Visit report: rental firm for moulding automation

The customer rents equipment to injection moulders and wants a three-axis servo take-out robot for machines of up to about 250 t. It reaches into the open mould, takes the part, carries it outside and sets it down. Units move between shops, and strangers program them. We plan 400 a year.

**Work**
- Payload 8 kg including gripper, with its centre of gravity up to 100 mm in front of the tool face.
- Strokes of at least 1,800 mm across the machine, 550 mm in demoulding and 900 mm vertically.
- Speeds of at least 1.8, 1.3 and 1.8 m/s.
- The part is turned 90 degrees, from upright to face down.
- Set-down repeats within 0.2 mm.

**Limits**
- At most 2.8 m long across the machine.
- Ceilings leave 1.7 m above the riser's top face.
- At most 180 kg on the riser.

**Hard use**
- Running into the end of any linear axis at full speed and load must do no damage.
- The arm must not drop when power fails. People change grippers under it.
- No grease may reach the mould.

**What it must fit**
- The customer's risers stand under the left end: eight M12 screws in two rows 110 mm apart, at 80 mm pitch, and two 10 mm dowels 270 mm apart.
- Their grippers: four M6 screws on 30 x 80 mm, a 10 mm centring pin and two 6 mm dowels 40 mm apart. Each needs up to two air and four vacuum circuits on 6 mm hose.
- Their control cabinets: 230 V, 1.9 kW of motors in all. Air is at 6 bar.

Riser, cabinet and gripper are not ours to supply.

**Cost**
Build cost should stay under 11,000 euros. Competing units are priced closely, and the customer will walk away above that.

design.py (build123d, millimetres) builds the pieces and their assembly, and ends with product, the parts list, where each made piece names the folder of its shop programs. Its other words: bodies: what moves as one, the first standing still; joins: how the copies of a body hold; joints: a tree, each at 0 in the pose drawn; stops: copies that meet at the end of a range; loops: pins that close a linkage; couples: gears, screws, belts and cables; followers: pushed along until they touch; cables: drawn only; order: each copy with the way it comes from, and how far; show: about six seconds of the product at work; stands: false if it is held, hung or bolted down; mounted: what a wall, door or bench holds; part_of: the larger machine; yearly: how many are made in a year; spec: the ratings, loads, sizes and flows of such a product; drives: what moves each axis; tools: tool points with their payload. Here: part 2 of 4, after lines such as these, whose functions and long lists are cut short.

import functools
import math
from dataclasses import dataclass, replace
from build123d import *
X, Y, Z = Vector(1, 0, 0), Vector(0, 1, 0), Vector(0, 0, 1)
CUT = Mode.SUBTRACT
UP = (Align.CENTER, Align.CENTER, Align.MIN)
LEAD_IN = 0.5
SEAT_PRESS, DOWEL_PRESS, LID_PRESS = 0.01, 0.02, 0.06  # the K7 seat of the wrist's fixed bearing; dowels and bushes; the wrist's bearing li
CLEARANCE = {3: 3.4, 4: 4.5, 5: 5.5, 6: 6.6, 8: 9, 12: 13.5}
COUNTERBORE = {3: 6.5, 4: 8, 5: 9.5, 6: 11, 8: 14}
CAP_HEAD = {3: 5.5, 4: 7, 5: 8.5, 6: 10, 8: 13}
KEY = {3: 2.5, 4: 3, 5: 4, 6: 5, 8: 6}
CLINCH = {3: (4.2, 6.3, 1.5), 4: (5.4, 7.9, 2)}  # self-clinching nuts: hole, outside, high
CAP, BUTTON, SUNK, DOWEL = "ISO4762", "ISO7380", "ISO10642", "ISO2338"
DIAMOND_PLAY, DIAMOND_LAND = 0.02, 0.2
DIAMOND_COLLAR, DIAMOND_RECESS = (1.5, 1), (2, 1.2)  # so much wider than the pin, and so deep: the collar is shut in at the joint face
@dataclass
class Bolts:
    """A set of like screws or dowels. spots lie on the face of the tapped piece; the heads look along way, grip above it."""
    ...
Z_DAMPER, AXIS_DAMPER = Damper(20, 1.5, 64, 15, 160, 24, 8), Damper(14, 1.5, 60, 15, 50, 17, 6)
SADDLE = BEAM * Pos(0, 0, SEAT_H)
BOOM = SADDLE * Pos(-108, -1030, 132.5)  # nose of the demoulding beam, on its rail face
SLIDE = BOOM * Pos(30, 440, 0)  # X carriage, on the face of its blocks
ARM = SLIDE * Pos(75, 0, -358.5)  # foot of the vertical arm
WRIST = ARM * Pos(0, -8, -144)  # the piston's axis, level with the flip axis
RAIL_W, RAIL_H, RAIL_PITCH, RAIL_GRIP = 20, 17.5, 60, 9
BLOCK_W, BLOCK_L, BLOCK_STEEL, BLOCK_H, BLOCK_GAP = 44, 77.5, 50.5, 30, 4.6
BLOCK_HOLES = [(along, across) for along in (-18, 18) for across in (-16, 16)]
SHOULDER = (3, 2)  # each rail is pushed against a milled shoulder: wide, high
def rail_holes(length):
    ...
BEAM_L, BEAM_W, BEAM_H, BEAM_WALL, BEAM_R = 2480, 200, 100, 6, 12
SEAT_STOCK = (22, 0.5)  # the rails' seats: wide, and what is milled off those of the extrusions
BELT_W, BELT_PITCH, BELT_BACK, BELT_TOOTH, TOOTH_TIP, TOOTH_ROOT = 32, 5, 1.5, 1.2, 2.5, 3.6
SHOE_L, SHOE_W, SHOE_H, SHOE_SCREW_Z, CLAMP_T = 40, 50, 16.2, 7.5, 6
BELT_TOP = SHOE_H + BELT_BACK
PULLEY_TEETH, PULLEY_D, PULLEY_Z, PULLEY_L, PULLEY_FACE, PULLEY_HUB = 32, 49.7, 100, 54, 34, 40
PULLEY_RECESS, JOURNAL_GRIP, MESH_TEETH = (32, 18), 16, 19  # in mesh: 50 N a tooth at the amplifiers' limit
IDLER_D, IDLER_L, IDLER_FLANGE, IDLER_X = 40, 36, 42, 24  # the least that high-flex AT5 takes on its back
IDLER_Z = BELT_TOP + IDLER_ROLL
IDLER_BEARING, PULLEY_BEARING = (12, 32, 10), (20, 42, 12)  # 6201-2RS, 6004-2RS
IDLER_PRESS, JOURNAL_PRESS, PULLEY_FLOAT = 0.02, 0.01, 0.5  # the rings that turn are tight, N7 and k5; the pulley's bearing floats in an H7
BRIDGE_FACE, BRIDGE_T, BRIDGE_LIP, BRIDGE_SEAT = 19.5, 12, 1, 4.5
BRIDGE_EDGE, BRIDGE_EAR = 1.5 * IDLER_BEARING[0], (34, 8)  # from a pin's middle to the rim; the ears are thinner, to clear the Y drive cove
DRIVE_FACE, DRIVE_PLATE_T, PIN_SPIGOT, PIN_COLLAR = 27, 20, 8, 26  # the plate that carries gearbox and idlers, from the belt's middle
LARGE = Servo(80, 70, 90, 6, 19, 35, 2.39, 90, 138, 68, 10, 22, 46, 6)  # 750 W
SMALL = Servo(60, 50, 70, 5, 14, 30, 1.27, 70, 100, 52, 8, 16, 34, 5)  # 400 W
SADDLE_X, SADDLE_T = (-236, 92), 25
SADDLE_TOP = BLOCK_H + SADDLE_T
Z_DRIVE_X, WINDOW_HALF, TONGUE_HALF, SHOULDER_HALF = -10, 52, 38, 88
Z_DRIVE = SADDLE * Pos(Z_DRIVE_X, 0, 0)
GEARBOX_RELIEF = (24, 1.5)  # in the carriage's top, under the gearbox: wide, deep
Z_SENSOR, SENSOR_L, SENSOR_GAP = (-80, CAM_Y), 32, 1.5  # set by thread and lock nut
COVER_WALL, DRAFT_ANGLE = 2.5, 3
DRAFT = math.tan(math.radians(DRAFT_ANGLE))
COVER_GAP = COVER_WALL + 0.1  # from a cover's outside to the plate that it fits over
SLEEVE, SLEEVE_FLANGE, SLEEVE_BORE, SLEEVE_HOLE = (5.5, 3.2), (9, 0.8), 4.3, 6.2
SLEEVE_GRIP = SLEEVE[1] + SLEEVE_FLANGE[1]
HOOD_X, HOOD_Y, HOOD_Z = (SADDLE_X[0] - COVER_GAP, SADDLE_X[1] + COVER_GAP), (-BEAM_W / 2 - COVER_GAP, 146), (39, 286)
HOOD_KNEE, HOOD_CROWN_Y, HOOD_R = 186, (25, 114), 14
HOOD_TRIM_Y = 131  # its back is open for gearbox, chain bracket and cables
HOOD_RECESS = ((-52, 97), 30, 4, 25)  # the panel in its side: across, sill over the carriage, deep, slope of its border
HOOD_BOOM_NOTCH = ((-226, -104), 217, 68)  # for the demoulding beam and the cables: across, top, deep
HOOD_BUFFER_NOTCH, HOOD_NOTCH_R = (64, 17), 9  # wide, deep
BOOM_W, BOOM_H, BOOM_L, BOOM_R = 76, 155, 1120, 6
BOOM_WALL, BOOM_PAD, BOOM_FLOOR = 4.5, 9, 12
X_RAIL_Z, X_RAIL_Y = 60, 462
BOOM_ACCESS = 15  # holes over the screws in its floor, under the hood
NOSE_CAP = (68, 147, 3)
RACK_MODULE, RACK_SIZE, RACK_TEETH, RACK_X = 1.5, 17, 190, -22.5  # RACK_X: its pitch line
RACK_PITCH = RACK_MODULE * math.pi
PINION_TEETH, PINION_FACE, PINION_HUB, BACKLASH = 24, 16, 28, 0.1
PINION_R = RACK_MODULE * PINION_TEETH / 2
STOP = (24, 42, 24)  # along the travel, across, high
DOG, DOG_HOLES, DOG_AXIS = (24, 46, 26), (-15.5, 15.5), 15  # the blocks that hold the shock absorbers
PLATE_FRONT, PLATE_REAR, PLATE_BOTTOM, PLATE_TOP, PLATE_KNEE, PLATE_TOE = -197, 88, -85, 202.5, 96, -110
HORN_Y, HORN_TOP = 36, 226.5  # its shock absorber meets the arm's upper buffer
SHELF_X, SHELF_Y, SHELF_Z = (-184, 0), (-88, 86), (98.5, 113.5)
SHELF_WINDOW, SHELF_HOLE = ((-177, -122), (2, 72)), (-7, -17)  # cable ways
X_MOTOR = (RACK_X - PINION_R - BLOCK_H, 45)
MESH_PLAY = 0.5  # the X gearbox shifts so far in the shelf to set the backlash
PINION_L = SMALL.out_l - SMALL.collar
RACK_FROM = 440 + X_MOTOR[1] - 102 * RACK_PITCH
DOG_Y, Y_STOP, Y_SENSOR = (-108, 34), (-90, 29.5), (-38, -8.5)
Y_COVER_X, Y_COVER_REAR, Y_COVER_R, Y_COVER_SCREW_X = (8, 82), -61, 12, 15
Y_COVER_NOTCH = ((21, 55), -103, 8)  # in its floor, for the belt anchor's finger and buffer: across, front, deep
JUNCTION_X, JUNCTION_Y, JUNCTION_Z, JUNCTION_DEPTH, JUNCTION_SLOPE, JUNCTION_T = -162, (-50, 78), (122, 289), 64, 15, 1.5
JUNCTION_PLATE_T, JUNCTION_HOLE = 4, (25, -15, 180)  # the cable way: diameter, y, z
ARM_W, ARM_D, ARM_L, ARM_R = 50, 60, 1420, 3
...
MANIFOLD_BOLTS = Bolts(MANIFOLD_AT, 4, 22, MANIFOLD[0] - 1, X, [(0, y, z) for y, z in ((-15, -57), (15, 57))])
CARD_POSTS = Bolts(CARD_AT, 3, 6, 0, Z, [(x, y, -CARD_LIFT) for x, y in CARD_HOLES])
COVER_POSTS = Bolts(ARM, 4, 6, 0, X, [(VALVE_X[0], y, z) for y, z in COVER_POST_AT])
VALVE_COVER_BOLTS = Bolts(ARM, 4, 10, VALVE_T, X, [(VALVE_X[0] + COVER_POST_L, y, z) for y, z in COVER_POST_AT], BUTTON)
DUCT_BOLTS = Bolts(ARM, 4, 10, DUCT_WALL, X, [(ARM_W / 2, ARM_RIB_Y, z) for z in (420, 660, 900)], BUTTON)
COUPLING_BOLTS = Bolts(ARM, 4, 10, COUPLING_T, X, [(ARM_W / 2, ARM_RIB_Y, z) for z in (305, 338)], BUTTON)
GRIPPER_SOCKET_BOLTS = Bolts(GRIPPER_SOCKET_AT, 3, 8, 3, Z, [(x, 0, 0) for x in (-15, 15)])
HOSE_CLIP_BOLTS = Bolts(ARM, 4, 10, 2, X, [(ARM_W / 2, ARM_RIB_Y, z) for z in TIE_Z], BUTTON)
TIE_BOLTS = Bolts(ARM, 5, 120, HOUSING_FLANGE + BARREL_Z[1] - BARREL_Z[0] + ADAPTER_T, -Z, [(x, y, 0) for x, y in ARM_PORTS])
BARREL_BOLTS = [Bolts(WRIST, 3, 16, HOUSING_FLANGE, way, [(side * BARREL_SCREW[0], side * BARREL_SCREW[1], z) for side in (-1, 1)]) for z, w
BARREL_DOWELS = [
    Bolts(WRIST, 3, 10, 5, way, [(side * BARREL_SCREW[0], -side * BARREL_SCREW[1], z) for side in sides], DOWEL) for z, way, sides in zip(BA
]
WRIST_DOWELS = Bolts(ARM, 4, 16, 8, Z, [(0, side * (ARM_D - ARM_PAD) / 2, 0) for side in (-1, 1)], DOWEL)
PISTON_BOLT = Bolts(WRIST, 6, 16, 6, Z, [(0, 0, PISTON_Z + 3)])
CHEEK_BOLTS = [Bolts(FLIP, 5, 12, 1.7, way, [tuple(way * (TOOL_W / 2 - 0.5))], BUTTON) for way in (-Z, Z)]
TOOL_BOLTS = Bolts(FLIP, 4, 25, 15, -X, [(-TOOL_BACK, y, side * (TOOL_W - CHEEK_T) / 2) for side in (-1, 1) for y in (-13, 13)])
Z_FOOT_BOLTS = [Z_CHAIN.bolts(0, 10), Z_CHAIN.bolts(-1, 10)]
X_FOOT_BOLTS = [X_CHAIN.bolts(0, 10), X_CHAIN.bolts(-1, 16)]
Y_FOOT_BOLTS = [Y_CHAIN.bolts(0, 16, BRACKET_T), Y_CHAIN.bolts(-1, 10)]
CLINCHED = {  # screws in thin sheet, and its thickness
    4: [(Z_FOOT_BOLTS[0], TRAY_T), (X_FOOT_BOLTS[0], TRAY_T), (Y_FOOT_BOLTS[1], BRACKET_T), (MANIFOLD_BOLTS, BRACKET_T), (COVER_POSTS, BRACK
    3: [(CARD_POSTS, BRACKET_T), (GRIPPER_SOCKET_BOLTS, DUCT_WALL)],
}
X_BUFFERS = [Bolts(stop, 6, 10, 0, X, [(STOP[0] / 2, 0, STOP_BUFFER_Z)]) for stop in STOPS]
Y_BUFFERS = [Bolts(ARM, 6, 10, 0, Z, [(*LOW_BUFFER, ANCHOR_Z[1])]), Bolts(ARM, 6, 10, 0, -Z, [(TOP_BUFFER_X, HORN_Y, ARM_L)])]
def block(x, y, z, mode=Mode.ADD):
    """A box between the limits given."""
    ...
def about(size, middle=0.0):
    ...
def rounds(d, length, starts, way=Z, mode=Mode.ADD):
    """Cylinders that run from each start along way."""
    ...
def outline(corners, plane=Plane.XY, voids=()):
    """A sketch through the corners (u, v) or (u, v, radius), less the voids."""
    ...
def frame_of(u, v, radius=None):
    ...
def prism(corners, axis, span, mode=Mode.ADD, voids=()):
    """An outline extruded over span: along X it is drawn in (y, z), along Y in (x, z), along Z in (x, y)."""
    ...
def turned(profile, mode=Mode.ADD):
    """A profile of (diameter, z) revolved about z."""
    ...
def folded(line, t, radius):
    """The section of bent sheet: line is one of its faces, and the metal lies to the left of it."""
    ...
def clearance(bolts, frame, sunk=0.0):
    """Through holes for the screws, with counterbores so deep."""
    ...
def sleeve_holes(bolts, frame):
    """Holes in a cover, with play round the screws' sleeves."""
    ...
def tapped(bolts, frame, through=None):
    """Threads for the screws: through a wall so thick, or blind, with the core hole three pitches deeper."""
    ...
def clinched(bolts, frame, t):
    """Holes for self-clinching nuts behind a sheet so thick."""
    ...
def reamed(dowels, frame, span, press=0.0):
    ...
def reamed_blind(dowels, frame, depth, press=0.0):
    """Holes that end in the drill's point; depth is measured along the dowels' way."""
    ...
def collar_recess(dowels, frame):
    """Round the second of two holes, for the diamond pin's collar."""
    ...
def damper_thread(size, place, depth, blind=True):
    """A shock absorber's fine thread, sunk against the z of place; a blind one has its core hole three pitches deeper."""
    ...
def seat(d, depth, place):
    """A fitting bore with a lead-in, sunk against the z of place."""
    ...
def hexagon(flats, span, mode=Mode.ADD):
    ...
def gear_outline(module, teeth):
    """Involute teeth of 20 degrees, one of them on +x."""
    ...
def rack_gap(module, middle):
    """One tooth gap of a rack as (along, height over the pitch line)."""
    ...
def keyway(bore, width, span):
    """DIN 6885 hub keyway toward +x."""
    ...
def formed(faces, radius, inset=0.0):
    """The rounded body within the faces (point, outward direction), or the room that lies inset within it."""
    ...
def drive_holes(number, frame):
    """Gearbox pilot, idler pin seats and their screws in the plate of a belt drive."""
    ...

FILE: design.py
def make_z_carriage():
    with BuildPart() as part:
        window = frame_of(about(2 * WINDOW_HALF, Z_DRIVE_X), (-BRIDGE_FACE - BRIDGE_T - 1.5, DRIVE_FACE + DRIVE_PLATE_T + 0.1), 6.5)
        prism(frame_of(SADDLE_X, about(BEAM_W), 20), Z, (BLOCK_H, SADDLE_TOP), voids=[window])
        block(about(GEARBOX_RELIEF[0], Z_DRIVE_X), (DRIVE_FACE, BEAM_W / 2), (SADDLE_TOP - GEARBOX_RELIEF[1], SADDLE_TOP), CUT)
        clearance(Z_BLOCK_BOLTS, SADDLE, SADDLE_T - Z_BLOCK_BOLTS.grip)
        for bolts in (MOUNT_BOLTS, BOOM_BOLTS):
            tapped(bolts, SADDLE, SADDLE_T)
        reamed(BOOM_DOWELS, SADDLE, (0, SADDLE_T))
        reamed(Z_BLOCK_PINS, SADDLE, (-SADDLE_T, 0), DOWEL_PRESS)
        for place in Z_DAMPERS[:2]:
            damper_thread(Z_DAMPER, SADDLE.inverse() * place, Z_DAMPER.body - Z_DAMPER.out + 3)
        for place in Z_DAMPERS[2:]:
            damper_thread(Z_DAMPER, SADDLE.inverse() * place, SADDLE_X[1] - Z_DRIVE_X - WINDOW_HALF, blind=False)
        rounds(8, SADDLE_T, [(*Z_SENSOR, BLOCK_H)], Z, CUT)  # M8 x 1
        for bolts in (HANGER_BOLTS, *HOOD_BOLTS):
            tapped(bolts, SADDLE)
    return part.part


def make_z_motor_mount():
    """Stands on its shoulders; the tongue holds the idlers down on the belt."""
    ledge = SADDLE_TOP + MOUNT_BOLTS.grip
    half = [(TONGUE_HALF, IDLER_Z - PIN_COLLAR / 2 - 1, 4), (TONGUE_HALF, SADDLE_TOP, 6.5), (SHOULDER_HALF, SADDLE_TOP), (SHOULDER_HALF, ledge, 3), (50, ledge, 6.5), (42, PULLEY_Z + 47, 12)]
    with BuildPart() as part:
        prism(half + [(-x, *rest) for x, *rest in half[::-1]], Y, (DRIVE_FACE, DRIVE_FACE + DRIVE_PLATE_T))
        drive_holes(0, Z_DRIVE)
        clearance(MOUNT_BOLTS, Z_DRIVE)
    return part.part


def make_drive_bridge():
    """Sits on the ends of both idler pins and holds the pulley's outer bearing."""
    side, face = IDLER_X + BRIDGE_EDGE, -BRIDGE_FACE
    half = [(side, IDLER_Z - BRIDGE_EDGE, 16), (side, IDLER_Z + 10, 20), (24, PULLEY_Z + 27, 20)]
    with BuildPart() as part:
        prism(half + [(-x, *rest) for x, *rest in half[::-1]], Y, (face - BRIDGE_T, face))
        for way in (-1, 1):
            block((way * BRIDGE_EAR[0], way * side), (face - BRIDGE_T, face - BRIDGE_EAR[1]), (0, PULLEY_Z), CUT)
        seat(PULLEY_BEARING[1], BRIDGE_T - BRIDGE_LIP, Plane((0, face, PULLEY_Z), z_dir=Y).location)
        rounds(PULLEY_BEARING[1] - 5, BRIDGE_T, [(0, face, PULLEY_Z)], -Y, CUT)
        for x in (-IDLER_X, IDLER_X):
            seat(IDLER_BEARING[0], BRIDGE_SEAT, Plane((x, face, IDLER_Z), z_dir=Y).location)
        clearance(BRIDGE_BOLTS[0], Z_DRIVE, BRIDGE_T - BRIDGE_SEAT - BRIDGE_BOLTS[0].grip)
    return part.part


def make_chain_hanger():
    """Holds the moving end of the Z chain."""
    with BuildPart() as part:
        prism(folded([(BEAM_W / 2 + Z_HANGER_T, BLOCK_H - 2), (BEAM_W / 2 + Z_HANGER_T, Z_HANGER_Z), (Z_TRAY_Y - 6, Z_HANGER_Z)], Z_HANGER_T, Z_HANGER_T), X, about(34, Z_HANGER_X))
        clearance(HANGER_BOLTS, SADDLE)
        tapped(Z_FOOT_BOLTS[1], SADDLE, Z_HANGER_T)
    return part.part


def pulley_outline():
    """AT5 gaps, 0.1 wider than the belt's teeth."""
    tip, root = PULLEY_D / 2, PULLEY_D / 2 - BELT_TOOTH
    gap = [(tip, -TOOTH_ROOT - 0.1), (root, -TOOTH_TIP - 0.1), (root, TOOTH_TIP + 0.1), (tip, TOOTH_ROOT + 0.1)]
    return [(r * math.cos(a), r * math.sin(a)) for k in range(PULLEY_TEETH) for r, w in gap for a in [2 * math.pi * k / PULLEY_TEETH + w / 2 / r]]


def pulley_profile():
    bore, hub, recess, floor = LARGE.out_d, PULLEY_L - PULLEY_FACE, PULLEY_RECESS[0], PULLEY_L - PULLEY_RECESS[1]
    outside = [(PULLEY_HUB - 1, 0), (PULLEY_HUB, 0.5), (PULLEY_HUB, hub), (PULLEY_D + 0.3, hub), (PULLEY_D + 0.3, PULLEY_L)]
    return outside + [(recess + 1, PULLEY_L), (recess, PULLEY_L - 0.5), (recess, floor), (bore, floor), (bore, 0.5), (bore + 1, 0)]


def make_pulley():
    with BuildPart() as part:
        prism(pulley_outline(), Z, (0, PULLEY_L))
        turned(pulley_profile(), Mode.INTERSECT)
        keyway(LARGE.out_d, LARGE.key, (0, PULLEY_L))
    return part.part


def journal_profile():
    """Centred in the pulley's recess; it clamps the pulley and runs in the bridge's bearing."""
    spigot, deep, d = PULLEY_RECESS[0] - 0.02, PULLEY_RECESS[1], PULLEY_BEARING[0] + JOURNAL_PRESS
    end = DRIVE_FACE + DRIVE_PLATE_T - LARGE.out_l + BRIDGE_FACE + BRIDGE_T - BRIDGE_LIP - PULLEY_FLOAT
    shoulder = end - PULLEY_BEARING[2]
    outside = [(spigot - 1, 0), (spigot, 0.5), (spigot, deep), (25, deep), (25, shoulder), (d, shoulder), (d, end - 0.5), (d - 1, end)]
    return outside + [(COUNTERBORE[8], end), (COUNTERBORE[8], JOURNAL_GRIP), (CLEARANCE[8], JOURNAL_GRIP), (CLEARANCE[8], 0)]


def make_pulley_journal():
    with BuildPart() as part:
        turned(journal_profile())
    return part.part


def idler_profile():
    end, seat_d, wide = IDLER_L / 2, IDLER_BEARING[1] - IDLER_PRESS, IDLER_BEARING[2]
    half = [(seat_d - 3, end - wide), (seat_d, end - wide), (seat_d, end - 0.5), (seat_d + 1, end), (IDLER_FLANGE, end), (IDLER_FLANGE, end - 1.5), (IDLER_D, end - 1.5)]
    return half + [(d, -z) for d, z in half[::-1]]


def make_idler():
    with BuildPart() as part:
        turned(idler_profile())
    return part.part


def idler_pin_profile():
    """Spigot, collar, a journal on which the standing inner rings slide, a DIN 471 groove and the end that the bridge sits on."""
    d, foot, end, tip = IDLER_BEARING[0] - 0.02, -DRIVE_FACE - PIN_SPIGOT, IDLER_L / 2, BRIDGE_FACE + BRIDGE_SEAT
    spigot = [(0, foot), (d - 1, foot), (d, foot + 0.5), (d, -DRIVE_FACE)]
    collar = [(PIN_COLLAR, -DRIVE_FACE), (PIN_COLLAR, -end - 2), (17, -end - 2), (17, -end)]
    return spigot + collar + [(d, -end), (d, end), (11.5, end), (11.5, end + 1.1), (d, end + 1.1), (d, tip - 0.5), (d - 1, tip), (0, tip)]


def make_idler_pin():
    with BuildPart() as part:
        turned(idler_pin_profile())
        tapped(Bolts(Location(), 6, PIN_BOLTS[0].length, PIN_BOLTS[0].grip, -Z, [(0, 0, -DRIVE_FACE - PIN_SPIGOT)]), Location())
        tapped(Bolts(Location(), 5, BRIDGE_BOLTS[0].length, BRIDGE_BOLTS[0].grip, Z, [(0, 0, BRIDGE_FACE + BRIDGE_SEAT)]), Location())
    return part.part


def hood_body(inset):
    """The hood's outside, or with inset its inside; it runs on past the trimmed edges."""
    (left, right), (front, rear), top = HOOD_X, HOOD_Y, HOOD_Z[1]
    knee = front + DRAFT * (HOOD_KNEE - SADDLE_TOP)
    brow = Vector(0, HOOD_KNEE - top, HOOD_CROWN_Y[0] - knee).normalized()
    faces = [((0, 0, -20), -Z), ((0, 0, top), Z), ((0, front, SADDLE_TOP), (0, -1, DRAFT)), ((0, rear, SADDLE_TOP), (0, 1, DRAFT))]
    faces += [((0, knee, HOOD_KNEE), brow), ((0, HOOD_CROWN_Y[1], top), (0, 1, 1))]
    for x, side in ((left, -1), (right, 1)):
        faces += [((x, 0, SADDLE_TOP), (side, 0, DRAFT)), ((x - side * 8, front, HOOD_Z[0]), (side, -1, 0.17))]
        faces += [((x - side * 32, 0, top), (side, 0, 1)), ((x - side * 27, knee, HOOD_KNEE), X * side + brow)]
    with BuildPart() as part:
        add(formed(faces, HOOD_R, inset))
        (near, far), sill, deep, slope = HOOD_RECESS  # the panel runs out at the top, so that the hood leaves its tool
        floor, wider = Plane((right - deep - inset, 0, SADDLE_TOP), x_dir=Y, z_dir=(1, 0, DRAFT)), inset * math.tan(math.radians(slope / 2))
        extrude(outline(frame_of((near - wider, far + wider), (sill - wider, top)), floor), deep + 1, dir=floor.z_dir, taper=slope - 90, mode=CUT)
    return part.part


def hood_notches():
    """(outline, the way it faces, depth) of the two notches for the shock absorbers and the one for the beam."""
    (wide, deep), (across, top, reach) = HOOD_BUFFER_NOTCH, HOOD_BOOM_NOTCH
    buffers = [(outline(frame_of(about(34, x), about(wide), HOOD_NOTCH_R), Plane.XY.offset(HOOD_Z[0])), -Z, deep) for x in HOOD_X]
    return [*buffers, (outline(frame_of(across, (HOOD_Z[0] - 20, top), HOOD_NOTCH_R), Plane.XZ.offset(2 - HOOD_Y[0])), -Y, reach)]


def make_hood():
    with BuildPart() as part:
        add(hood_body(0))
        add(hood_body(COVER_WALL), mode=CUT)
        block(about(600), (-200, HOOD_TRIM_Y), (HOOD_Z[0], 400), Mode.INTERSECT)
        for notch, out, depth in hood_notches():
            extrude(notch, depth, dir=-out, mode=CUT)
        for bolts in HOOD_BOLTS:
            sleeve_holes(bolts, SADDLE)
    return part.part


# ---------------------------------------------------------------- demoulding beam


def boom_section(stock=0.0):
    """The extrusion, with stock on its rail seats and foot: a shoulder for each rail, pads behind rails, rack and stops, a thick floor, and a web with two screw bosses."""
    left, right, pad, top = BOOM_WALL - BOOM_W, -BOOM_WALL, -BOOM_PAD, BOOM_H / 2
    bosses = [(x + a, z, 1) for x, _, _ in NOSE_BOLTS.spots for a, z in ((-7, 2), (-4, 4.5), (4, 4.5), (7, 2))]
    side = [(left, 2, 2), *bosses, (pad, 2, 1), (pad, 17, 2), (right, 21, 2), (right, 46, 2), (pad, 50, 2)]
    upper = side + [(pad, top - BOOM_PAD, 2), (-22, top - BOOM_PAD, 2), (-26, top - BOOM_WALL, 2), (left, top - BOOM_WALL, 2)]
    lower = [(x, -z, r) for x, z, r in side + [(pad, top - BOOM_FLOOR, 2), (left, top - BOOM_FLOOR, 2)]]
    edge, (wide, high), far = X_RAIL_Z - RAIL_W / 2, SHOULDER, X_RAIL_Z + SEAT_STOCK[0] / 2
    rail_seat = [(0, edge - wide), (high, edge - wide), (high, edge + stock), (stock, edge + stock), *[(stock, far), (0, far)] * bool(stock)]
    foot = [(BOOM_R + 1 - BOOM_W, -top), (BOOM_R + 1 - BOOM_W, -top - stock), (-BOOM_R - 1, -top - stock), (-BOOM_R - 1, -top)] * bool(stock)
    corners = frame_of((-BOOM_W, 0), about(BOOM_H), BOOM_R)
    return [corners[0], *foot, corners[1], *[(x, -z) for x, z in rail_seat[::-1]], *rail_seat, *corners[2:]], [upper, lower]


def make_x_beam():
    section, voids = boom_section()
    with BuildPart() as part:
        prism(section, Y, (0, BOOM_L), voids=voids)
        for bolts in (X_RAIL_BOLTS, RACK_BOLTS, *STOP_BOLTS):
            tapped(bolts, BOOM, BOOM_PAD)
        clearance(BOOM_BOLTS, BOOM)
        with Locations(*BOOM_BOLTS.seats(BOOM, BOOM_H / 2 - 10)):
            Cylinder(BOOM_ACCESS / 2, BOOM_H, align=UP, mode=CUT)
        reamed(BOOM_DOWELS, BOOM, (-BOOM_FLOOR, 0), DOWEL_PRESS)
        collar_recess(BOOM_DOWELS, BOOM)
        tapped(NOSE_BOLTS, BOOM)
        tapped(X_TRAY_BOLTS, BOOM)
    return part.part


def make_nose_cap():
    with BuildPart() as part:
        prism(frame_of(about(NOSE_CAP[0], -BOOM_W / 2), about(NOSE_CAP[1]), BOOM_R), Y, (-NOSE_CAP[2], 0))
        clearance(NOSE_BOLTS, BOOM)
    return part.part


def make_rack():
    ends, back = (RACK_FROM, RACK_FROM + RACK_TEETH * RACK_PITCH), RACK_X - RACK_MODULE + RACK_SIZE
    gaps = [(RACK_X - height, along) for k in range(1, RACK_TEETH) for along, height in rack_gap(RACK_MODULE, RACK_FROM + k * RACK_PITCH)]
    with BuildPart() as part:
        prism([(back, ends[1]), (back, ends[0]), (RACK_X - RACK_MODULE, ends[0]), *gaps, (RACK_X - RACK_MODULE, ends[1])], Z, (BOOM_H / 2, BOOM_H / 2 + RACK_SIZE))
        clearance(RACK_BOLTS, BOOM)
    return part.part


def make_stop_block():
    with BuildPart() as part:
        prism(frame_of(about(STOP[0]), about(STOP[1]), 3), Z, (0, STOP[2]))
        clearance(STOP_BOLTS[0], STOPS[0], STOP[2] - STOP_BOLTS[0].grip)
        tapped(X_BUFFERS[0], STOPS[0])
    return part.part


def make_damper_block():
    """Holds a shock absorber on the X carriage."""
    with BuildPart() as part:
        prism(frame_of(about(DOG[0]), about(DOG[1]), 3), Z, (0, DOG[2]))
        clearance(DOG_BOLTS[0], DOGS[0], DOG[2] - DOG_BOLTS[0].grip)
        damper_thread(AXIS_DAMPER, DOGS[0].inverse() * AXIS_DAMPERS[0], DOG[0], blind=False)
    return part.part


def make_x_tray():
    with BuildPart() as part:
        prism(folded([(-BOOM_W - TRAY_T, X_TRAY_Z + 22), (-BOOM_W - TRAY_T, X_TRAY_Z), (X_TRAY_X, X_TRAY_Z)], TRAY_T, TRAY_T), Y, X_TRAY_Y)
        clearance(X_TRAY_BOLTS, BOOM)
        clinched(X_FOOT_BOLTS[0], BOOM, TRAY_T)
    return part.part


# ---------------------------------------------------------------- X carriage


def make_x_carriage():
    horn = [(PLATE_REAR, SHELF_Z[1] + 10, 10), (HORN_Y + 14, HORN_TOP, 4), (HORN_Y - 14, HORN_TOP, 4), (HORN_Y - 14, PLATE_TOP, 10)]
    with BuildPart() as part:
        prism([(PLATE_TOE, PLATE_BOTTOM, 10), (PLATE_REAR, PLATE_BOTTOM, 6), *horn, (PLATE_FRONT, PLATE_TOP, 11), (PLATE_FRONT, PLATE_KNEE, 20)], X, (0, DRIVE_PLATE_T))
        drive_holes(1, SLIDE)
        for bolts in (X_BLOCK_BOLTS, Y_BLOCK_BOLTS, SHELF_BOLTS):
            clearance(bolts, SLIDE, DRIVE_PLATE_T - bolts.grip)
        reamed(SHELF_DOWELS, SLIDE, (0, DRIVE_PLATE_T))
        for pins in (X_BLOCK_PINS, Y_BLOCK_PINS):
            reamed(pins, SLIDE, (-DRIVE_PLATE_T, 0), DOWEL_PRESS)
        for bolts in DOG_BOLTS:
            tapped(bolts, SLIDE, DRIVE_PLATE_T)
        damper_thread(AXIS_DAMPER, SLIDE.inverse() * AXIS_DAMPERS[3], AXIS_DAMPER.body - AXIS_DAMPER.out + 3)
        rounds(8, DRIVE_PLATE_T, [(0, *Y_SENSOR)], X, CUT)  # M8 x 1
        for bolts in Y_COVER_BOLTS:
            tapped(bolts, SLIDE)
    return part.part


def make_shelf():
    (left, right), (front, rear), thick = SHELF_X, SHELF_Y, SHELF_Z[1] - SHELF_Z[0]
    with BuildPart() as part:
        prism([(right, front), (right, rear), (left, rear, 8), (left, front, 16)], Z, SHELF_Z, voids=[frame_of(*SHELF_WINDOW, 10)])
        seat(SMALL.gear_pilot + MESH_PLAY, thick, Pos(*X_MOTOR, SHELF_Z[1]))
        for bolts in (X_GEARBOX_BOLTS, JUNCTION_BOLTS, X_FOOT_BOLTS[1]):
            tapped(bolts, SLIDE, thick)
        clearance(POST_BOLTS, SLIDE, thick - POST_BOLTS.grip)
        rounds(6.5, thick, [(*SHELF_HOLE, SHELF_Z[0])], Z, CUT)
        tapped(SHELF_BOLTS, SLIDE)
        reamed_blind(SHELF_DOWELS, SLIDE, -12, DOWEL_PRESS)
        collar_recess(SHELF_DOWELS, SLIDE)
    return part.part


def pinion_profile():
    bore, tip, hub = SMALL.out_d, 2 * (PINION_R + RACK_MODULE), PINION_L - PINION_FACE
    return [(PINION_HUB - 1, 0), (PINION_HUB, 0.5), (PINION_HUB, hub), (tip, hub), (tip, PINION_L), (bore + 1, PINION_L), (bore, PINION_L - 0.5), (bore, 0.5), (bore + 1, 0)]


def make_pinion():
    with BuildPart() as part:
        prism(gear_outline(RACK_MODULE, PINION_TEETH), Z, (0, PINION_L))
        turned(pinion_profile(), Mode.INTERSECT)
        keyway(SMALL.out_d, SMALL.key, (0, PINION_L))
        rounds(5, PINION_HUB / 2, [(0, 0, (PINION_L - PINION_FACE) / 2)], Y, CUT)  # set screw
    return part.part


def y_cover_body(inset):
    """The Y drive cover's outside, or with inset its inside; it runs on past the trimmed edges."""
    rake = Vector(0, PLATE_BOTTOM - PLATE_KNEE, PLATE_FRONT - PLATE_TOE).normalized()
    faces = [((-30, 0, 0), -X), ((Y_COVER_X[1], 0, 0), X), ((0, Y_COVER_REAR + 30, 0), (DRAFT, 1, 0)), ((DRIVE_PLATE_T, 0, PLATE_BOTTOM - COVER_GAP), (DRAFT, 0, -1))]
    faces += [((DRIVE_PLATE_T, PLATE_FRONT - COVER_GAP, 0), (DRAFT, -1, 0)), ((DRIVE_PLATE_T, 0, PLATE_TOP + COVER_GAP), (DRAFT, 0, 1))]
    faces += [(Vector(DRIVE_PLATE_T, PLATE_FRONT, PLATE_KNEE) + rake * COVER_GAP, rake + X * DRAFT), ((Y_COVER_X[1], 0, PLATE_BOTTOM + 22), (1.2, 0, -1))]
    return formed(faces, Y_COVER_R, inset)


def y_cover_notch():
    """(outline, depth) of the notch in the floor, which is open to the rear."""
    across, front, deep = Y_COVER_NOTCH
    return outline(frame_of(across, (front, Y_COVER_REAR + 12), HOOD_NOTCH_R), Plane.XY.offset(PLATE_BOTTOM - SLEEVE_GRIP)), deep


def make_y_cover():
    with BuildPart() as part:
        add(y_cover_body(0))
        add(y_cover_body(COVER_WALL), mode=CUT)
        block((Y_COVER_X[0], 100), (-300, Y_COVER_REAR), about(600), Mode.INTERSECT)
        extrude(*y_cover_notch(), dir=Z, mode=CUT)
        for bolts in Y_COVER_BOLTS:
            sleeve_holes(bolts, SLIDE)
    return part.part


def make_guide_post():
    """Stands behind the Y gearbox and reaches over it."""
    (front, rear), sill = GUIDE_Y, GUIDE_Z[0] + 8
    corners = [(POST_LEG[0], SHELF_Z[1]), (POST_LEG[1], SHELF_Z[1]), (rear, POST_TOP, 4), (front + 6, POST_TOP, 4), (front + 6, sill, 4), (POST_LEG[0], sill - 30, 20)]
    with BuildPart() as part:
        prism(corners, X, POST_X)
        for bolts in (GUIDE_BOLTS, Y_FOOT_BOLTS[0]):
            tapped(bolts, SLIDE, POST_X[1] - POST_X[0])
        tapped(POST_BOLTS, SLIDE)
    return part.part


def make_chain_guide():
    """A channel for the rising run of the Y chain."""
    (front, rear), reach = GUIDE_Y, GUIDE_X + GUIDE_FLANGE
    with BuildPart() as part:
        prism(folded([(reach, front), (GUIDE_X, front), (GUIDE_X, rear), (reach, rear)], BRACKET_T, BEND_R), Z, GUIDE_Z)
        for bolts in (GUIDE_BOLTS, Y_FOOT_BOLTS[0]):
            clearance(bolts, SLIDE)
    return part.part

def make_junction_plate():
    """Carries the terminals; two flanges take the lid."""
    (front, rear), t = (JUNCTION_Y[0] + JUNCTION_T, JUNCTION_Y[1] - JUNCTION_T), JUNCTION_PLATE_T
    face, neck = JUNCTION_X + t, (front - 5, -2)
    with BuildPart() as part:
        prism(folded([(JUNCTION_X - 18, front), (face, front), (face, rear), (JUNCTION_X - 18, rear)], t, t), Z, (141, 278))
        block((JUNCTION_X, face), (front + 2 * t + 3, rear - 2 * t - 3), (130, JUNCTION_Z[1]))
        prism(folded([(JUNCTION_X, 136), (JUNCTION_X, SHELF_Z[1]), (JUNCTION_X + 32, SHELF_Z[1])], t, t), Y, neck)
        clearance(JUNCTION_BOLTS, SLIDE)
        for bolts in (*JUNCTION_LID_BOLTS, TERMINAL_BOLTS):
            tapped(bolts, SLIDE, t)
        rounds(JUNCTION_HOLE[0], t, [(JUNCTION_X, *JUNCTION_HOLE[1:])], X, CUT)
    return part.part


def make_junction_lid():
    """Open below for the cables."""
    (front, rear), (low, high), t = JUNCTION_Y, JUNCTION_Z, JUNCTION_T
    back, slope = JUNCTION_X - JUNCTION_DEPTH, math.tan(math.radians(JUNCTION_SLOPE))
    eave = high - JUNCTION_DEPTH * slope
    with BuildPart() as part:
        prism(folded([(JUNCTION_X, rear), (back, rear), (back, front), (JUNCTION_X, front)], t, t), Z, (low, high))
        prism([(back, low), (JUNCTION_X, low), (JUNCTION_X, high), (back + 5, eave + 5 * slope), (back + 5, eave - 5), (back, eave - 5)], Y, JUNCTION_Y, Mode.INTERSECT)
        prism(folded([(JUNCTION_X - 1, high - slope), (back, eave), (back, eave - 6)], t, t), Y, (front + 2 * t, rear - 2 * t))
        for bolts in JUNCTION_LID_BOLTS:
            clearance(bolts, SLIDE)
    return part.part


# ---------------------------------------------------------------- vertical arm


def arm_section(stock=0.0):
    """The extrusion, with stock on its rail seat: the rail's shoulder, pads behind rail and anchor, ribs for the end screws, and two grooves in its right face."""
    x, y = ARM_W / 2, ARM_D / 2
    grooves = [(x - depth, middle + v) for middle in (-20, 9 + 12) for depth, v in ((0, -2), (1, -1), (1, 1), (0, 2))]
    edge, (wide, high), far = -RAIL_W / 2, SHOULDER, SEAT_STOCK[0] / 2
    rail_seat = [*[(-x, far), (-x - stock, far)] * bool(stock), (-x - stock, edge + stock), (-x - high, edge + stock), (-x - high, edge - wide), (-x, edge - wide)]
    outside = [(-x, -y, ARM_R), (x, -y, ARM_R), *grooves, (x, y, ARM_R), (-x, y, ARM_R), *rail_seat]
    wall_x, wall_y, pad_x, pad_y, rib = x - ARM_WALL, y - ARM_WALL, x - ARM_PAD, y - ARM_PAD, 14
    right = [(rib - 2, -pad_y), (rib + 1, -19), (wall_x, -17), (wall_x, 1), (rib, 4), (rib, 14), (wall_x, 17), (wall_x, wall_y)]
    rear = [(9, wall_y), (5, pad_y), (-5, pad_y), (-9, wall_y)]
    left = [(-wall_x, wall_y), (-wall_x, 17), (-rib, 14), (-rib, 5), (-pad_x, 3), (-pad_x, -6), (-wall_x, -9), (-wall_x, -17), (-rib - 1, -19), (-rib + 1, -pad_y)]
    return outside, [[(u, v, 1) for u, v in right + rear + left]]


def make_arm():
    section, voids = arm_section()
    with BuildPart() as part:
        prism(section, Z, (0, ARM_L), voids=voids)
        for bolts in (Y_RAIL_BOLTS, ANCHOR_BOLTS, VALVE_BRACKET_BOLTS):
            tapped(bolts, ARM, ARM_PAD)
        for bolts in (DUCT_BOLTS, COUPLING_BOLTS, HOSE_CLIP_BOLTS):
            tapped(bolts, ARM, 11)
        tapped(ARM_CAP_BOLTS, ARM)
        tapped(TIE_BOLTS, ARM)
        reamed_blind(WRIST_DOWELS, ARM, WRIST_DOWELS.grip + 1)
        reamed(ANCHOR_DOWELS, ARM, (0, ARM_PAD + 5))
    return part.part


def make_arm_cap():
    """Closes the arm, and carries the belt's upper shoe and the upper buffer."""
    x, y = ARM_W / 2, ARM_D / 2
    lug = [(TOP_BUFFER_X + 14, y, 4), (TOP_BUFFER_X + 9, HORN_Y + 11, 4), (TOP_BUFFER_X - 11, HORN_Y + 11, 6), (TOP_BUFFER_X - 11, HORN_Y - 14, 6)]
    with BuildPart() as part:
        prism([(x, -y - 1, ARM_R), (x, y, ARM_R), *lug, (-43, -10, 6), (-43, -y - 16, 5), (-14, -y - 16, 5), (-10, -y - 1, 4)], Z, (ARM_L, ARM_L + ARM_CAP_T))
        clearance(ARM_CAP_BOLTS, ARM)
        clearance(TOP_SHOE_BOLTS, ARM)
        tapped(Y_BUFFERS[1], ARM, ARM_CAP_T)
    return part.part


def make_belt_anchor():
    """Holds the belt's lower end, and the buffer that ends the way up. A dowel takes the belt's pull, and a diamond pin its moment."""
    face, (x, y) = -ARM_D / 2, LOW_BUFFER
    finger = [(x + 10, face - 26, 10), (x + 10, y - 10, 9), (x - 10, y - 10, 9), (x - 10, face - 18, 10)]
    with BuildPart() as part:
        prism([(-36, face, 3), (13, face), (13, face - ANCHOR_T, 1), (-19, face - ANCHOR_T, 8.5), *finger], Z, ANCHOR_Z)
        block((-60, 0), (y - 20, face - 22), (ANCHOR_Z[0], ANCHOR_Z[1] - FINGER_T), CUT)
        clearance(ANCHOR_BOLTS, ARM)
        reamed(ANCHOR_DOWELS, ARM, (-ANCHOR_T - 1, 0), DOWEL_PRESS)
        collar_recess(ANCHOR_DOWELS, ARM)
        clearance(Y_TENSION_BOLTS, ARM)
        tapped(Y_BUFFERS[0], ARM, FINGER_T)
    return part.part


def make_valve_bracket():
    """Screwed to the arm's back; takes the Y chain's moving end inside and the valves outside."""
    web, front, rear, (low, high) = VALVE_X[0], VALVE_BRACKET_FRONT, ARM_D / 2 + BRACKET_T, VALVE_BRACKET_Z
    with BuildPart() as part:
        prism(folded([(22, front), (web, front), (web, rear), (-12, rear)], BRACKET_T, BEND_R), Z, VALVE_BRACKET_Z)
        block((-20, web), (VALVE_Y[0], rear), (VALVE_Z[1], high), CUT)
        block((20, 51), (front, front + BRACKET_T), (low, 1009), CUT)
        prism(frame_of(about(VALVE_WINDOW[0], VALVE_MID[0]), about(VALVE_WINDOW[1], VALVE_WINDOW_Z), VALVE_WINDOW[2]), X, (web - BRACKET_T, web), CUT)
        prism(frame_of(about(38, VALVE_MID[0]), about(100, VALVE_MID[1]), 4), X, (web - BRACKET_T, web), CUT)  # for the manifold's ports
        prism(frame_of(*BRACKET_SLOT, 6), X, (web - BRACKET_T, web), CUT)
        clearance(VALVE_BRACKET_BOLTS, ARM)
        for bolts in (Y_FOOT_BOLTS[1], MANIFOLD_BOLTS, CARD_POSTS, COVER_POSTS):
            clinched(bolts, ARM, BRACKET_T)
    return part.part


def make_valve_cover():
    """One sheet round three sides, about its rim's lower front corner; the rim stays clear of the bracket."""
    (depth, wide, high), t, slope = VALVE_BOX, VALVE_T, math.tan(math.radians(VALVE_SLOPE))
    knee = depth - VALVE_R - t - 1
    with BuildPart() as part:
        prism(folded([(0.2, wide - t), (depth - t, wide - t), (depth - t, t), (0.2, t)], t, VALVE_R), Z, (0, high))
        prism([(0, 0), (knee, knee * slope), (depth, knee * slope), (depth, 0)], Y, (0, wide), CUT)
        clearance(VALVE_COVER_BOLTS, VALVE_COVER_AT)
    return part.part


def make_cover_end(slope):
    """Closes the valve cover above, or at that slope below."""
    depth, wide, _ = VALVE_BOX
    reach = round((depth - VALVE_T) / math.cos(math.radians(slope)), 1)
    with BuildPart() as part:
        prism([(1, VALVE_T), (reach, VALVE_T, VALVE_R + 0.5), (reach, wide - VALVE_T, VALVE_R + 0.5), (1, wide - VALVE_T)], Z, (0, VALVE_T))
    return part.part


def make_bus_card():
    with BuildPart() as part:
        prism(frame_of(about(CARD[0]), about(CARD[1]), CARD_R), Z, (0, CARD[2]))
        rounds(3.2, CARD[2], CARD_HOLES, Z, CUT)
    return part.part


def make_hose_duct():
    x, y = (ARM_W / 2, ARM_W / 2 + DUCT[0]), (-ARM_D / 2, DUCT[1] - ARM_D / 2)
    with BuildPart() as part:
        prism(frame_of(x, y), Z, DUCT_Z, voids=[frame_of((x[0] + DUCT_WALL, x[1] - DUCT_WALL), (y[0] + DUCT_WALL, y[1] - DUCT_WALL))])
        clearance(DUCT_BOLTS, ARM)
        rounds(8.5, DUCT_WALL, [(x[1], v, w) for _, v, w in DUCT_BOLTS.spots], -X, CUT)  # for screw and key
        rounds(8.5, DUCT_WALL, [tuple((ARM.inverse() * GRIPPER_SOCKET_AT).position)], -X, CUT)  # the socket's lead
        clinched(GRIPPER_SOCKET_BOLTS, ARM, DUCT_WALL)
    return part.part


def make_coupling_bracket():
    """Carries the gripper's air and vacuum couplings behind a guard."""
    x, front, (low, high), t = ARM_W / 2, -ARM_D / 2 - 3, COUPLING_Z, COUPLING_T
    with BuildPart() as part:
        prism(folded([(x, high), (x, low), (89, low)], t, t), Y, (front + 9, 28))
        prism(folded([(x, front + 10), (x, front), (x + 27, front)], t, t), Z, (low + 10, high))
        block((x, 34), (-17, 4), (low - t, low + 10), CUT)  # for the wrist's lines
        clearance(COUPLING_BOLTS, ARM)
        rounds(12.4, t, [(u, v, low) for u, v in COUPLINGS], Z, CUT)
    return part.part


# ---------------------------------------------------------------- wrist


def make_wrist_adapter():
    at = WRIST * Pos(0, 0, BARREL_Z[1])
    with BuildPart() as part:
        prism(frame_of(ADAPTER_X, (-BARREL[1] / 2, ADAPTER_REAR), ARM_R), Z, (0, ADAPTER_T))
        rounds(CLEARANCE[5], ADAPTER_T, TIE_RODS, Z, CUT)
        clearance(BARREL_BOLTS[1], at, ADAPTER_T - BARREL_BOLTS[1].grip)
        for dowels in (BARREL_DOWELS[1], WRIST_DOWELS):
            reamed(dowels, at, (-ADAPTER_T, 0), DOWEL_PRESS)
            collar_recess(dowels, at)
    return part.part


def barrel_section():
    """Extruded, with a T-slot for the two switches."""
    (left, right), (front, rear) = about(BARREL[0]), about(BARREL[1])
    half = [(2.3, 0), (2.3, 1.2), (3.3, 1.2), (3.3, SLOT_DEPTH)]
    groove = [(SWITCH_X - x, front + y) for x, y in half] + [(SWITCH_X + x, front + y) for x, y in half[::-1]]
    return [(left, front, ARM_R), *groove, (right, front, ARM_R), (right, rear, ARM_R), (left, rear, ARM_R)]


def make_barrel():
    length = BARREL_Z[1] - BARREL_Z[0]
    with BuildPart() as part:
        prism(barrel_section(), Z, BARREL_Z)
        rounds(CLEARANCE[5], length, [(x, y, BARREL_Z[0]) for x, y in TIE_RODS], Z, CUT)
        for end in (Pos(0, 0, BARREL_Z[1]), Pos(0, 0, BARREL_Z[0]) * Rot(180, 0, 0)):
            with Locations(end * Rot(180, 0, 0)):
                Cylinder(PLUG_FLANGE[0] / 2 + 0.1, PLUG_FLANGE[1], align=UP, mode=CUT)
            seat(BORE, length / 2, end * Pos(0, 0, -PLUG_FLANGE[1]))
        rounds(5, BARREL[0] / 2, [(0, 0, z) for z in PORT_Z], X, CUT)  # M5 air ports
        rounds(5, BARREL[1] / 2, [(SPARE_PORT_X, 0, PORT_Z[0])], -Y, CUT)
        for bolts, dowels in zip(BARREL_BOLTS, BARREL_DOWELS):
            tapped(bolts, WRIST)
            reamed_blind(dowels, WRIST, dowels.grip + 1)
    return part.part


def seal_groove(d, middle, inside=False):
    floor = d + (2 if inside else -2) * GROOVE_DEPTH
    return [(d, middle - GROOVE_W / 2), (floor, middle - GROOVE_W / 2), (floor, middle + GROOVE_W / 2), (d, middle + GROOVE_W / 2)]


def plug_profile(rod):
    """Closes one end of the barrel, as a plug or as the rod's gland; the gland is centred on the rod's bush."""
    d, (flange, thick), (pilot, deep) = BORE - 0.06, PLUG_FLANGE, BUSH_FLANGE
    top = (PLUG_L + PLUG_BOSS if rod else round(BARREL_Z[1] - PISTON_Z - PISTON_L - FLIP_STROKE, 1)) - PISTON_SPARE
    outside = [(flange, 0), (flange, thick), (d, thick), *seal_groove(d, 7), (d, PLUG_L - 1), (d - 1, PLUG_L), (24, PLUG_L), (24, top)]
    inside = [(ROD_D + 1, top), (ROD_D, top - 0.5), *seal_groove(ROD_D, ROD_SEAL_Z, True)[::-1], (ROD_D, deep + 0.5), (ROD_D + 1, deep), (pilot, deep), (pilot, 0.5), (pilot + 1, 0)]
    return outside + (inside if rod else [(0, top), (0, 0)])


def make_barrel_plug():
    with BuildPart() as part:
        turned(plug_profile(False))
    return part.part


def make_rod_gland():
    with BuildPart() as part:
        turned(plug_profile(True))
    return part.part


def piston_profile():
    """Grooves for the seal and the guide band, and a spigot for the magnet."""
    d, head, (floor, _, wide, start), spigot = PISTON_D, 3 + PISTON_BOLT.grip - SEALING_WASHER[2], GUIDE_BAND, MAGNET[0] - 0.1
    band = [(d, start - 0.05), (floor, start - 0.05), (floor, start + wide + 0.05), (d, start + wide + 0.05)]
    outside = [(d - 1, 0), (d, 1), *seal_groove(d, 4.5), *band, (d, MAGNET_Z), (spigot, MAGNET_Z), (spigot, PISTON_L - 0.5), (spigot - 1, PISTON_L)]
    return outside + [(COUNTERBORE[6], PISTON_L), (COUNTERBORE[6], head), (CLEARANCE[6], head), (CLEARANCE[6], 3), (ROD_D, 3), (ROD_D, 0.5), (ROD_D + 1, 0)]


def make_piston():
    with BuildPart() as part:
        turned(piston_profile())
    return part.part


def rod_profile(stock=0.0):
    d, top = ROD_D - 0.05, PISTON_Z + 3
    return [(0, ROD_END), (d - 1, ROD_END), (d + 2 * stock, ROD_END + 0.5 + stock), (d + 2 * stock, top - 1 - 2 * stock), (d - 1, top), (0, top)]


def make_rack_rod():
    """Piston rod and rack in one, with two pockets for the locking bolt."""
    with BuildPart() as part:
        turned(rod_profile())
        for middle in ROD_GAPS:
            prism([(FLIP_Y + FLIP_R - height, along) for along, height in rack_gap(FLIP_MODULE, middle)], X, about(ROD_D), CUT)
        rounds(LOCK_POCKET, 3, [(0, ROD_D / 2, z) for z in (LOCK_Z, LOCK_Z - FLIP_STROKE)], -Y, CUT)
        tapped(PISTON_BOLT, WRIST)
    return part.part


def bush_profile():
    d, (flange, thick), top, floor = BUSH_D + DOWEL_PRESS, BUSH_FLANGE, BARREL_Z[0], BUSH_END + BUSH_FLOOR
    end, flange = top + thick - 0.1, flange - 0.04
    outside = [(0, BUSH_END), (d - 1, BUSH_END), (d, BUSH_END + 1), (d, top), (flange, top), (flange, end - 0.5), (flange - 1, end)]
    return outside + [(ROD_D + 1, end), (ROD_D, end - 0.5), (ROD_D, floor), (0, floor)]


def make_rod_bush():
    """Backs the rack behind the mesh and keeps its grease out of the mould; the flange centres the cylinder on the housing."""
    with BuildPart() as part:
        turned(bush_profile())
        block(about(2 * BUSH_D), (-BUSH_D, BUSH_WINDOW[1]), about(BUSH_WINDOW[0]), CUT)  # for the pinion
        rounds(LOCK_POCKET, BUSH_D, [(0, 0, LOCK_Z)], Y, CUT)
    return part.part


def make_wrist_housing():
    top, under, side, nose = BARREL_Z[0], BARREL_Z[0] - HOUSING_FLANGE, HOUSING_W / 2, FLIP_Y - HOUSING_R
    heel = [(BUSH_D / 2 + 1, -HOUSING_R, 4), (17.5, HOUSING_HEEL, 8.5), (HOUSING_REAR, HOUSING_HEEL, 1), (HOUSING_REAR, under - 2, 3), (BARREL[1] / 2, top)]
    brow = [(HOUSING_BROW, top, 1), (HOUSING_BROW, HOUSING_R - 1, 8.5), (nose, 16, 10)]
    with BuildPart() as part:
        prism([(nose, -HOUSING_R, HOUSING_R - 1), *heel, *brow], X, about(BARREL[0]))
        for way in (-1, 1):
            block((way * side, way * BARREL[0]), (-60, 40), (-40, under), CUT)
        rounds(CLEARANCE[5], HOUSING_FLANGE, [(x, y, under) for x, y in TIE_RODS], Z, CUT)
        clearance(BARREL_BOLTS[0], WRIST)
        reamed(BARREL_DOWELS[0], WRIST, (-HOUSING_FLANGE, 0), DOWEL_PRESS)
        seat(BUSH_D, top + HOUSING_R, Pos(0, 0, top))
        rounds(LID_FLANGE[0] + 0.2, LID_FLANGE[1], [(side, FLIP_Y, 0)], -X, CUT)
        rounds(GEAR_ROOM, side + FLIP_SEAT[0], [(side, FLIP_Y, 0)], -X, CUT)
        rounds(FLIP_BEARING[1] - SEAT_PRESS, FLIP_BEARING[2], [(-FLIP_SEAT[1], FLIP_Y, 0)], X, CUT)
        rounds(20, HOUSING_W, [(-side, FLIP_Y, 0)], X, CUT)
        rounds(10, HOUSING_REAR, [(0, 0, LOCK_Z)], Y, CUT)  # M10 x 1 for the lock
        for place, out in zip(FLIP_DAMPERS, FLIP_DAMPER_OUT):
            damper_thread(FLIP_DAMPER, WRIST.inverse() * place, FLIP_DAMPER.body - out + 2)
    return part.part


def lid_profile():
    """Pressed into the housing up to its flange; the second bearing floats in it, in a seat that allows for the press."""
    inner, shoulder, outer, d, seat_d = FLIP_SEAT[0], FLIP_SEAT[1] + LID_PLAY, HOUSING_W / 2, GEAR_ROOM + LID_PRESS, FLIP_BEARING[1] + LID_PRESS / 3
    flange = [(d, outer - LID_FLANGE[1]), (LID_FLANGE[0], outer - LID_FLANGE[1]), (LID_FLANGE[0], outer)]
    return [(seat_d + 1, inner), (d - 1, inner), (d, inner + 1), *flange, (20, outer), (20, shoulder), (seat_d, shoulder), (seat_d, inner + 0.5)]


def make_bearing_lid():
    with BuildPart() as part:
        turned(lid_profile())
        rounds(4, HOUSING_W, LID_JACKS, Z, CUT)  # M4 for a puller and for grease, shut by set screws
    return part.part


def flip_pinion_profile(stock=0.0):
    d, tip, hub, end = FLIP_JOURNAL + 2 * stock, 2 * (FLIP_R + FLIP_MODULE), FLIP_SEAT[0], TOOL_W / 2 - 0.5
    half = [(0, end), (d - 1, end), (d, end - 0.5), (d, hub), (15.5, hub), (15.5, FLIP_FACE / 2), (tip, FLIP_FACE / 2)]
    return half + [(d, -z) for d, z in half[::-1]]


def make_flip_pinion():
    """Pinion and shaft in one, with a square at each end for the cheeks."""
    with BuildPart() as part:
        prism(gear_outline(FLIP_MODULE, FLIP_TEETH), Z, about(TOOL_W))
        turned(flip_pinion_profile(), Mode.INTERSECT)
        for way in (-1, 1):
            prism(frame_of(about(20), about(20)), Z, (way * (FLIP_SEAT[1] - 0.5), way * TOOL_W), CUT, [frame_of(about(SHAFT_SQUARE), about(SHAFT_SQUARE))])
        for bolts in CHEEK_BOLTS:
            tapped(bolts, FLIP)
    return part.part


def make_cheek():
    inner = TOOL_W / 2 - CHEEK_T
    with BuildPart() as part:
        prism([(-TOOL_BACK, -CHEEK_HALF), (CHEEK_R, 2 - CHEEK_R, 12), (CHEEK_R, CHEEK_R - 2, 12), (-TOOL_BACK, CHEEK_HALF)], Z, (inner, TOOL_W / 2))
        rounds(15.5, inner - FLIP_SEAT[1], [(0, 0, FLIP_SEAT[1])])  # bears on the bearing's inner ring
        block(about(FLIP_SQUARE), about(FLIP_SQUARE), (0, TOOL_W), CUT)
        tapped(TOOL_BOLTS, FLIP)
    return part.part


def make_tool_plate():
    """The gripper's face: four M6 threads, and in a row a centring hole, two dowel holes and an M5 thread. The hoses pass beside it."""
    (low, high), half, face = TOOL_Z, TOOL_W / 2, -TOOL_BACK - TOOL_T
    with BuildPart() as part:
        prism([(low, 0, 12), (low + TOOL_POINT, half, 4), (high, half, 4), (high, -half, 4), (low + TOOL_POINT, -half, 4)], X, (face, -TOOL_BACK))
        rounds(6, TOOL_T, [(face, z, x) for x, z in TOOL_THREADS], X, CUT)
        for d, z in ((TOOL_PILOT, 0), *((TOOL_DOWEL, z) for z in TOOL_DOWELS)):
            seat(d, TOOL_T, Plane((face, z, 0), z_dir=-X).location)
        rounds(5, TOOL_T, [(face, TOOL_M5, 0)], X, CUT)
        wide, along, deep = TOOL_POCKET
        with BuildSketch(Plane.YZ.offset(-TOOL_BACK)):
            with Locations((sum(along) / 2, 0)):
                SlotOverall(along[1] - along[0], wide)
        extrude(amount=-deep, mode=CUT)
        clearance(TOOL_BOLTS, FLIP, TOOL_T - TOOL_BOLTS.grip)
    return part.part


# ---------------------------------------------------------------- bought parts


@functools.cache
def make_screw(kind, d, length):
    with BuildPart() as part:
        tip = [(0, -length), (0.77 * d, -length), (d, 0.12 * d - length)]
        if kind == DOWEL:
            turned([(0, 0), (0.8 * d, 0), (d, 0.1 * d), (d, length - 0.1 * d), (0.8 * d, length), (0, length)])
        elif kind == SUNK:
            turned([*tip, (d, -0.62 * d), (2.24 * d, 0), (0, 0)])
            hexagon(KEY[d] * 0.8, (-0.4 * d, 0), CUT)
        elif kind == BUTTON:
            turned([*tip, (d, 0), (1.9 * d, 0), (1.9 * d, 0.08 * d), (1.5 * d, 0.35 * d), (0.8 * d, 0.55 * d), (0, 0.55 * d)])
            hexagon(KEY[d] * 0.75, (0.15 * d, d), CUT)
        else:
            turned([*tip, (d, 0), (CAP_HEAD[d], 0), (CAP_HEAD[d], 0.9 * d), (0.9 * CAP_HEAD[d], d), (0, d)])
            hexagon(KEY[d], (0.45 * d, d), CUT)
    return part.part


def screws(*sets):
    return [place * make_screw(bolts.kind, bolts.d, bolts.length) for bolts in sets for place in bolts.seats(lift=bolts.grip - bolts.length * (bolts.kind == DOWEL))]


def make_diamond_pin(d, length, head, share):
    """A round shank, pressed in up to its collar, and a head that is relieved at 30 degrees to two lands on x."""
    shank, slip, slope = length - head - DIAMOND_RECESS[1], d - DIAMOND_PLAY, math.tan(math.radians(30))
    collar, neck = d + DIAMOND_COLLAR[0], shank + DIAMOND_COLLAR[1]
    land = share * d / 2
    waist = land + slope * math.sqrt(slip**2 / 4 - land**2)
    with BuildPart() as part:
        turned([(0, 0), (0.8 * d, 0), (d, 0.1 * d), (d, shank), (collar, shank), (collar, neck), (slip, neck), (slip, length - LEAD_IN), (slip - 2 * LEAD_IN, length), (0, length)])
        prism(frame_of(about(2 * d), about(2 * d)), Z, (neck, length), CUT, [[(waist / slope, 0), (0, waist), (-waist / slope, 0), (0, -waist)]])
    return part.part


def diamond_pin(dowels, share=DIAMOND_LAND):
    """Stands in the second of two holes, with its lands square to the line between them."""
    first, second = (place.position for place in dowels.seats(lift=dowels.grip - dowels.length))
    way = way_of(dowels.frame, dowels.way)
    return Plane(second, x_dir=way.cross(second - first), z_dir=way).location * make_diamond_pin(dowels.d, dowels.length, dowels.grip, share)


def make_cover_sleeve():
    """Stands on the plate behind a plastic cover, and holds the cover under its flange."""
    (d, length), (flange, thick) = SLEEVE, SLEEVE_FLANGE
    with BuildPart() as part:
        turned([(SLEEVE_BORE, 0), (d, 0), (d, length), (flange, length), (flange, length + thick), (SLEEVE_BORE, length + thick)])
    return part.part


@functools.cache
def make_ring(bore, d, length):
    """Bearing rings, washers, clips and magnets."""
    with BuildPart() as part:
        turned([(bore, 0), (d, 0), (d, length), (bore, length)])
    return part.part


def bearing_rings(size):
    bore, d, wide = size
    race = bore + 0.32 * (d - bore)
    return make_ring(bore, race, wide), make_ring(race + 0.1, d, wide)


@functools.cache
def make_o_ring(bore):
    with BuildPart() as part:
        Torus((bore + CORD) / 2, CORD / 2)
    return part.part


def make_circlip():
    with BuildPart() as part:
        turned([(11.5, 0), (16, 0), (16, 1), (11.5, 1)])
        block((0, 10), about(1.5), (0, 1), CUT)
    return part.part


def make_set_screw(d, length):
    with BuildPart() as part:
        turned([(0, -length), (0.76 * d, -length), (d, 0.12 * d - length), (d, 0), (0, 0)])
        hexagon(d / 2, (-0.46 * d, 0), CUT)
    return part.part


@functools.cache
def make_clinch_nut(d):
    hole, outside, high = CLINCH[d]
    with BuildPart() as part:
        turned([(d, -0.9), (hole, -0.9), (hole, 0), (outside, 0), (outside, high), (d, high)])
    return part.part


def clinch_nuts(d):
    return [place * Rot(180, 0, 0) * make_clinch_nut(d) for bolts, t in CLINCHED[d] for place in bolts.seats(lift=-t)]


def make_earth_lug():
    with BuildPart() as part:
        Cylinder(6, 1, align=UP)
        block((0, 12), about(6), (0, 1))
        rounds(6, 10, [(10, 0, 3)], X)
        rounds(6.4, 1, [(0, 0, 0)], Z, CUT)
    return part.part


def make_grommet():
    d, t = JUNCTION_HOLE[0], JUNCTION_PLATE_T
    with BuildPart() as part:
        turned([(d - 5, -2), (d + 2, -2), (d + 4, 0), (d, 0), (d, t), (d + 6, t), (d + 6, t + 2), (d - 5, t + 2)])
    return part.part


def make_edge_guard():
    wide, high, radius = VALVE_WINDOW
    ring = lambda grown: frame_of(about(wide + 2 * grown), about(high + 2 * grown), radius + grown)
    with BuildPart() as part:
        for grown, span in ((2.5, (-1, 0)), (0, (0, BRACKET_T)), (2.5, (BRACKET_T, BRACKET_T + 1))):
            prism(ring(grown), Z, span, voids=[ring(-1.5)])
    return part.part


def rail_section(play=0.0):
    half = [(RAIL_W / 2, 0), (RAIL_W / 2, 6), (RAIL_W / 2 - 2.5, 8.5), (RAIL_W / 2 - 2.5, 11), (RAIL_W / 2, 13.5), (RAIL_W / 2, RAIL_H - 2), (RAIL_W / 2 - 2, RAIL_H + play)]
    return [(y + play, z) for y, z in half] + [(-y - play, z) for y, z in half[::-1]]


def make_rail(length):
    with BuildPart() as part:
        prism(rail_section(), X, about(length))
        rounds(6, RAIL_H, [(x, 0, 0) for x in rail_holes(length)], Z, CUT)
        rounds(9.5, RAIL_H, [(x, 0, RAIL_GRIP) for x in rail_holes(length)], Z, CUT)
    return part.part


def make_guide_block():
    with BuildPart() as part:
        block(about(BLOCK_STEEL), about(BLOCK_W), (BLOCK_GAP, BLOCK_H))
        prism(frame_of(about(BLOCK_W - 2), (BLOCK_GAP, BLOCK_H - 1.5), 2), X, about(BLOCK_L))  # ball returns and wipers
        prism(rail_section(0.04), X, about(BLOCK_L), CUT)
        rounds(5, 7, [(x, y, BLOCK_H) for x, y in BLOCK_HOLES], -Z, CUT)
    return part.part


def make_belt(length):
    tooth = ((-TOOTH_ROOT / 2, 0), (-TOOTH_TIP / 2, BELT_TOOTH), (TOOTH_TIP / 2, BELT_TOOTH), (TOOTH_ROOT / 2, 0))
    teeth = [(k * BELT_PITCH - length / 2 + x, SHOE_H - z) for k in range(1, length // BELT_PITCH) for x, z in tooth]
    with BuildPart() as part:
        prism([(length / 2, BELT_TOP), (-length / 2, BELT_TOP), (-length / 2, SHOE_H), *teeth, (length / 2, SHOE_H)], Y, about(BELT_W))
    return part.part
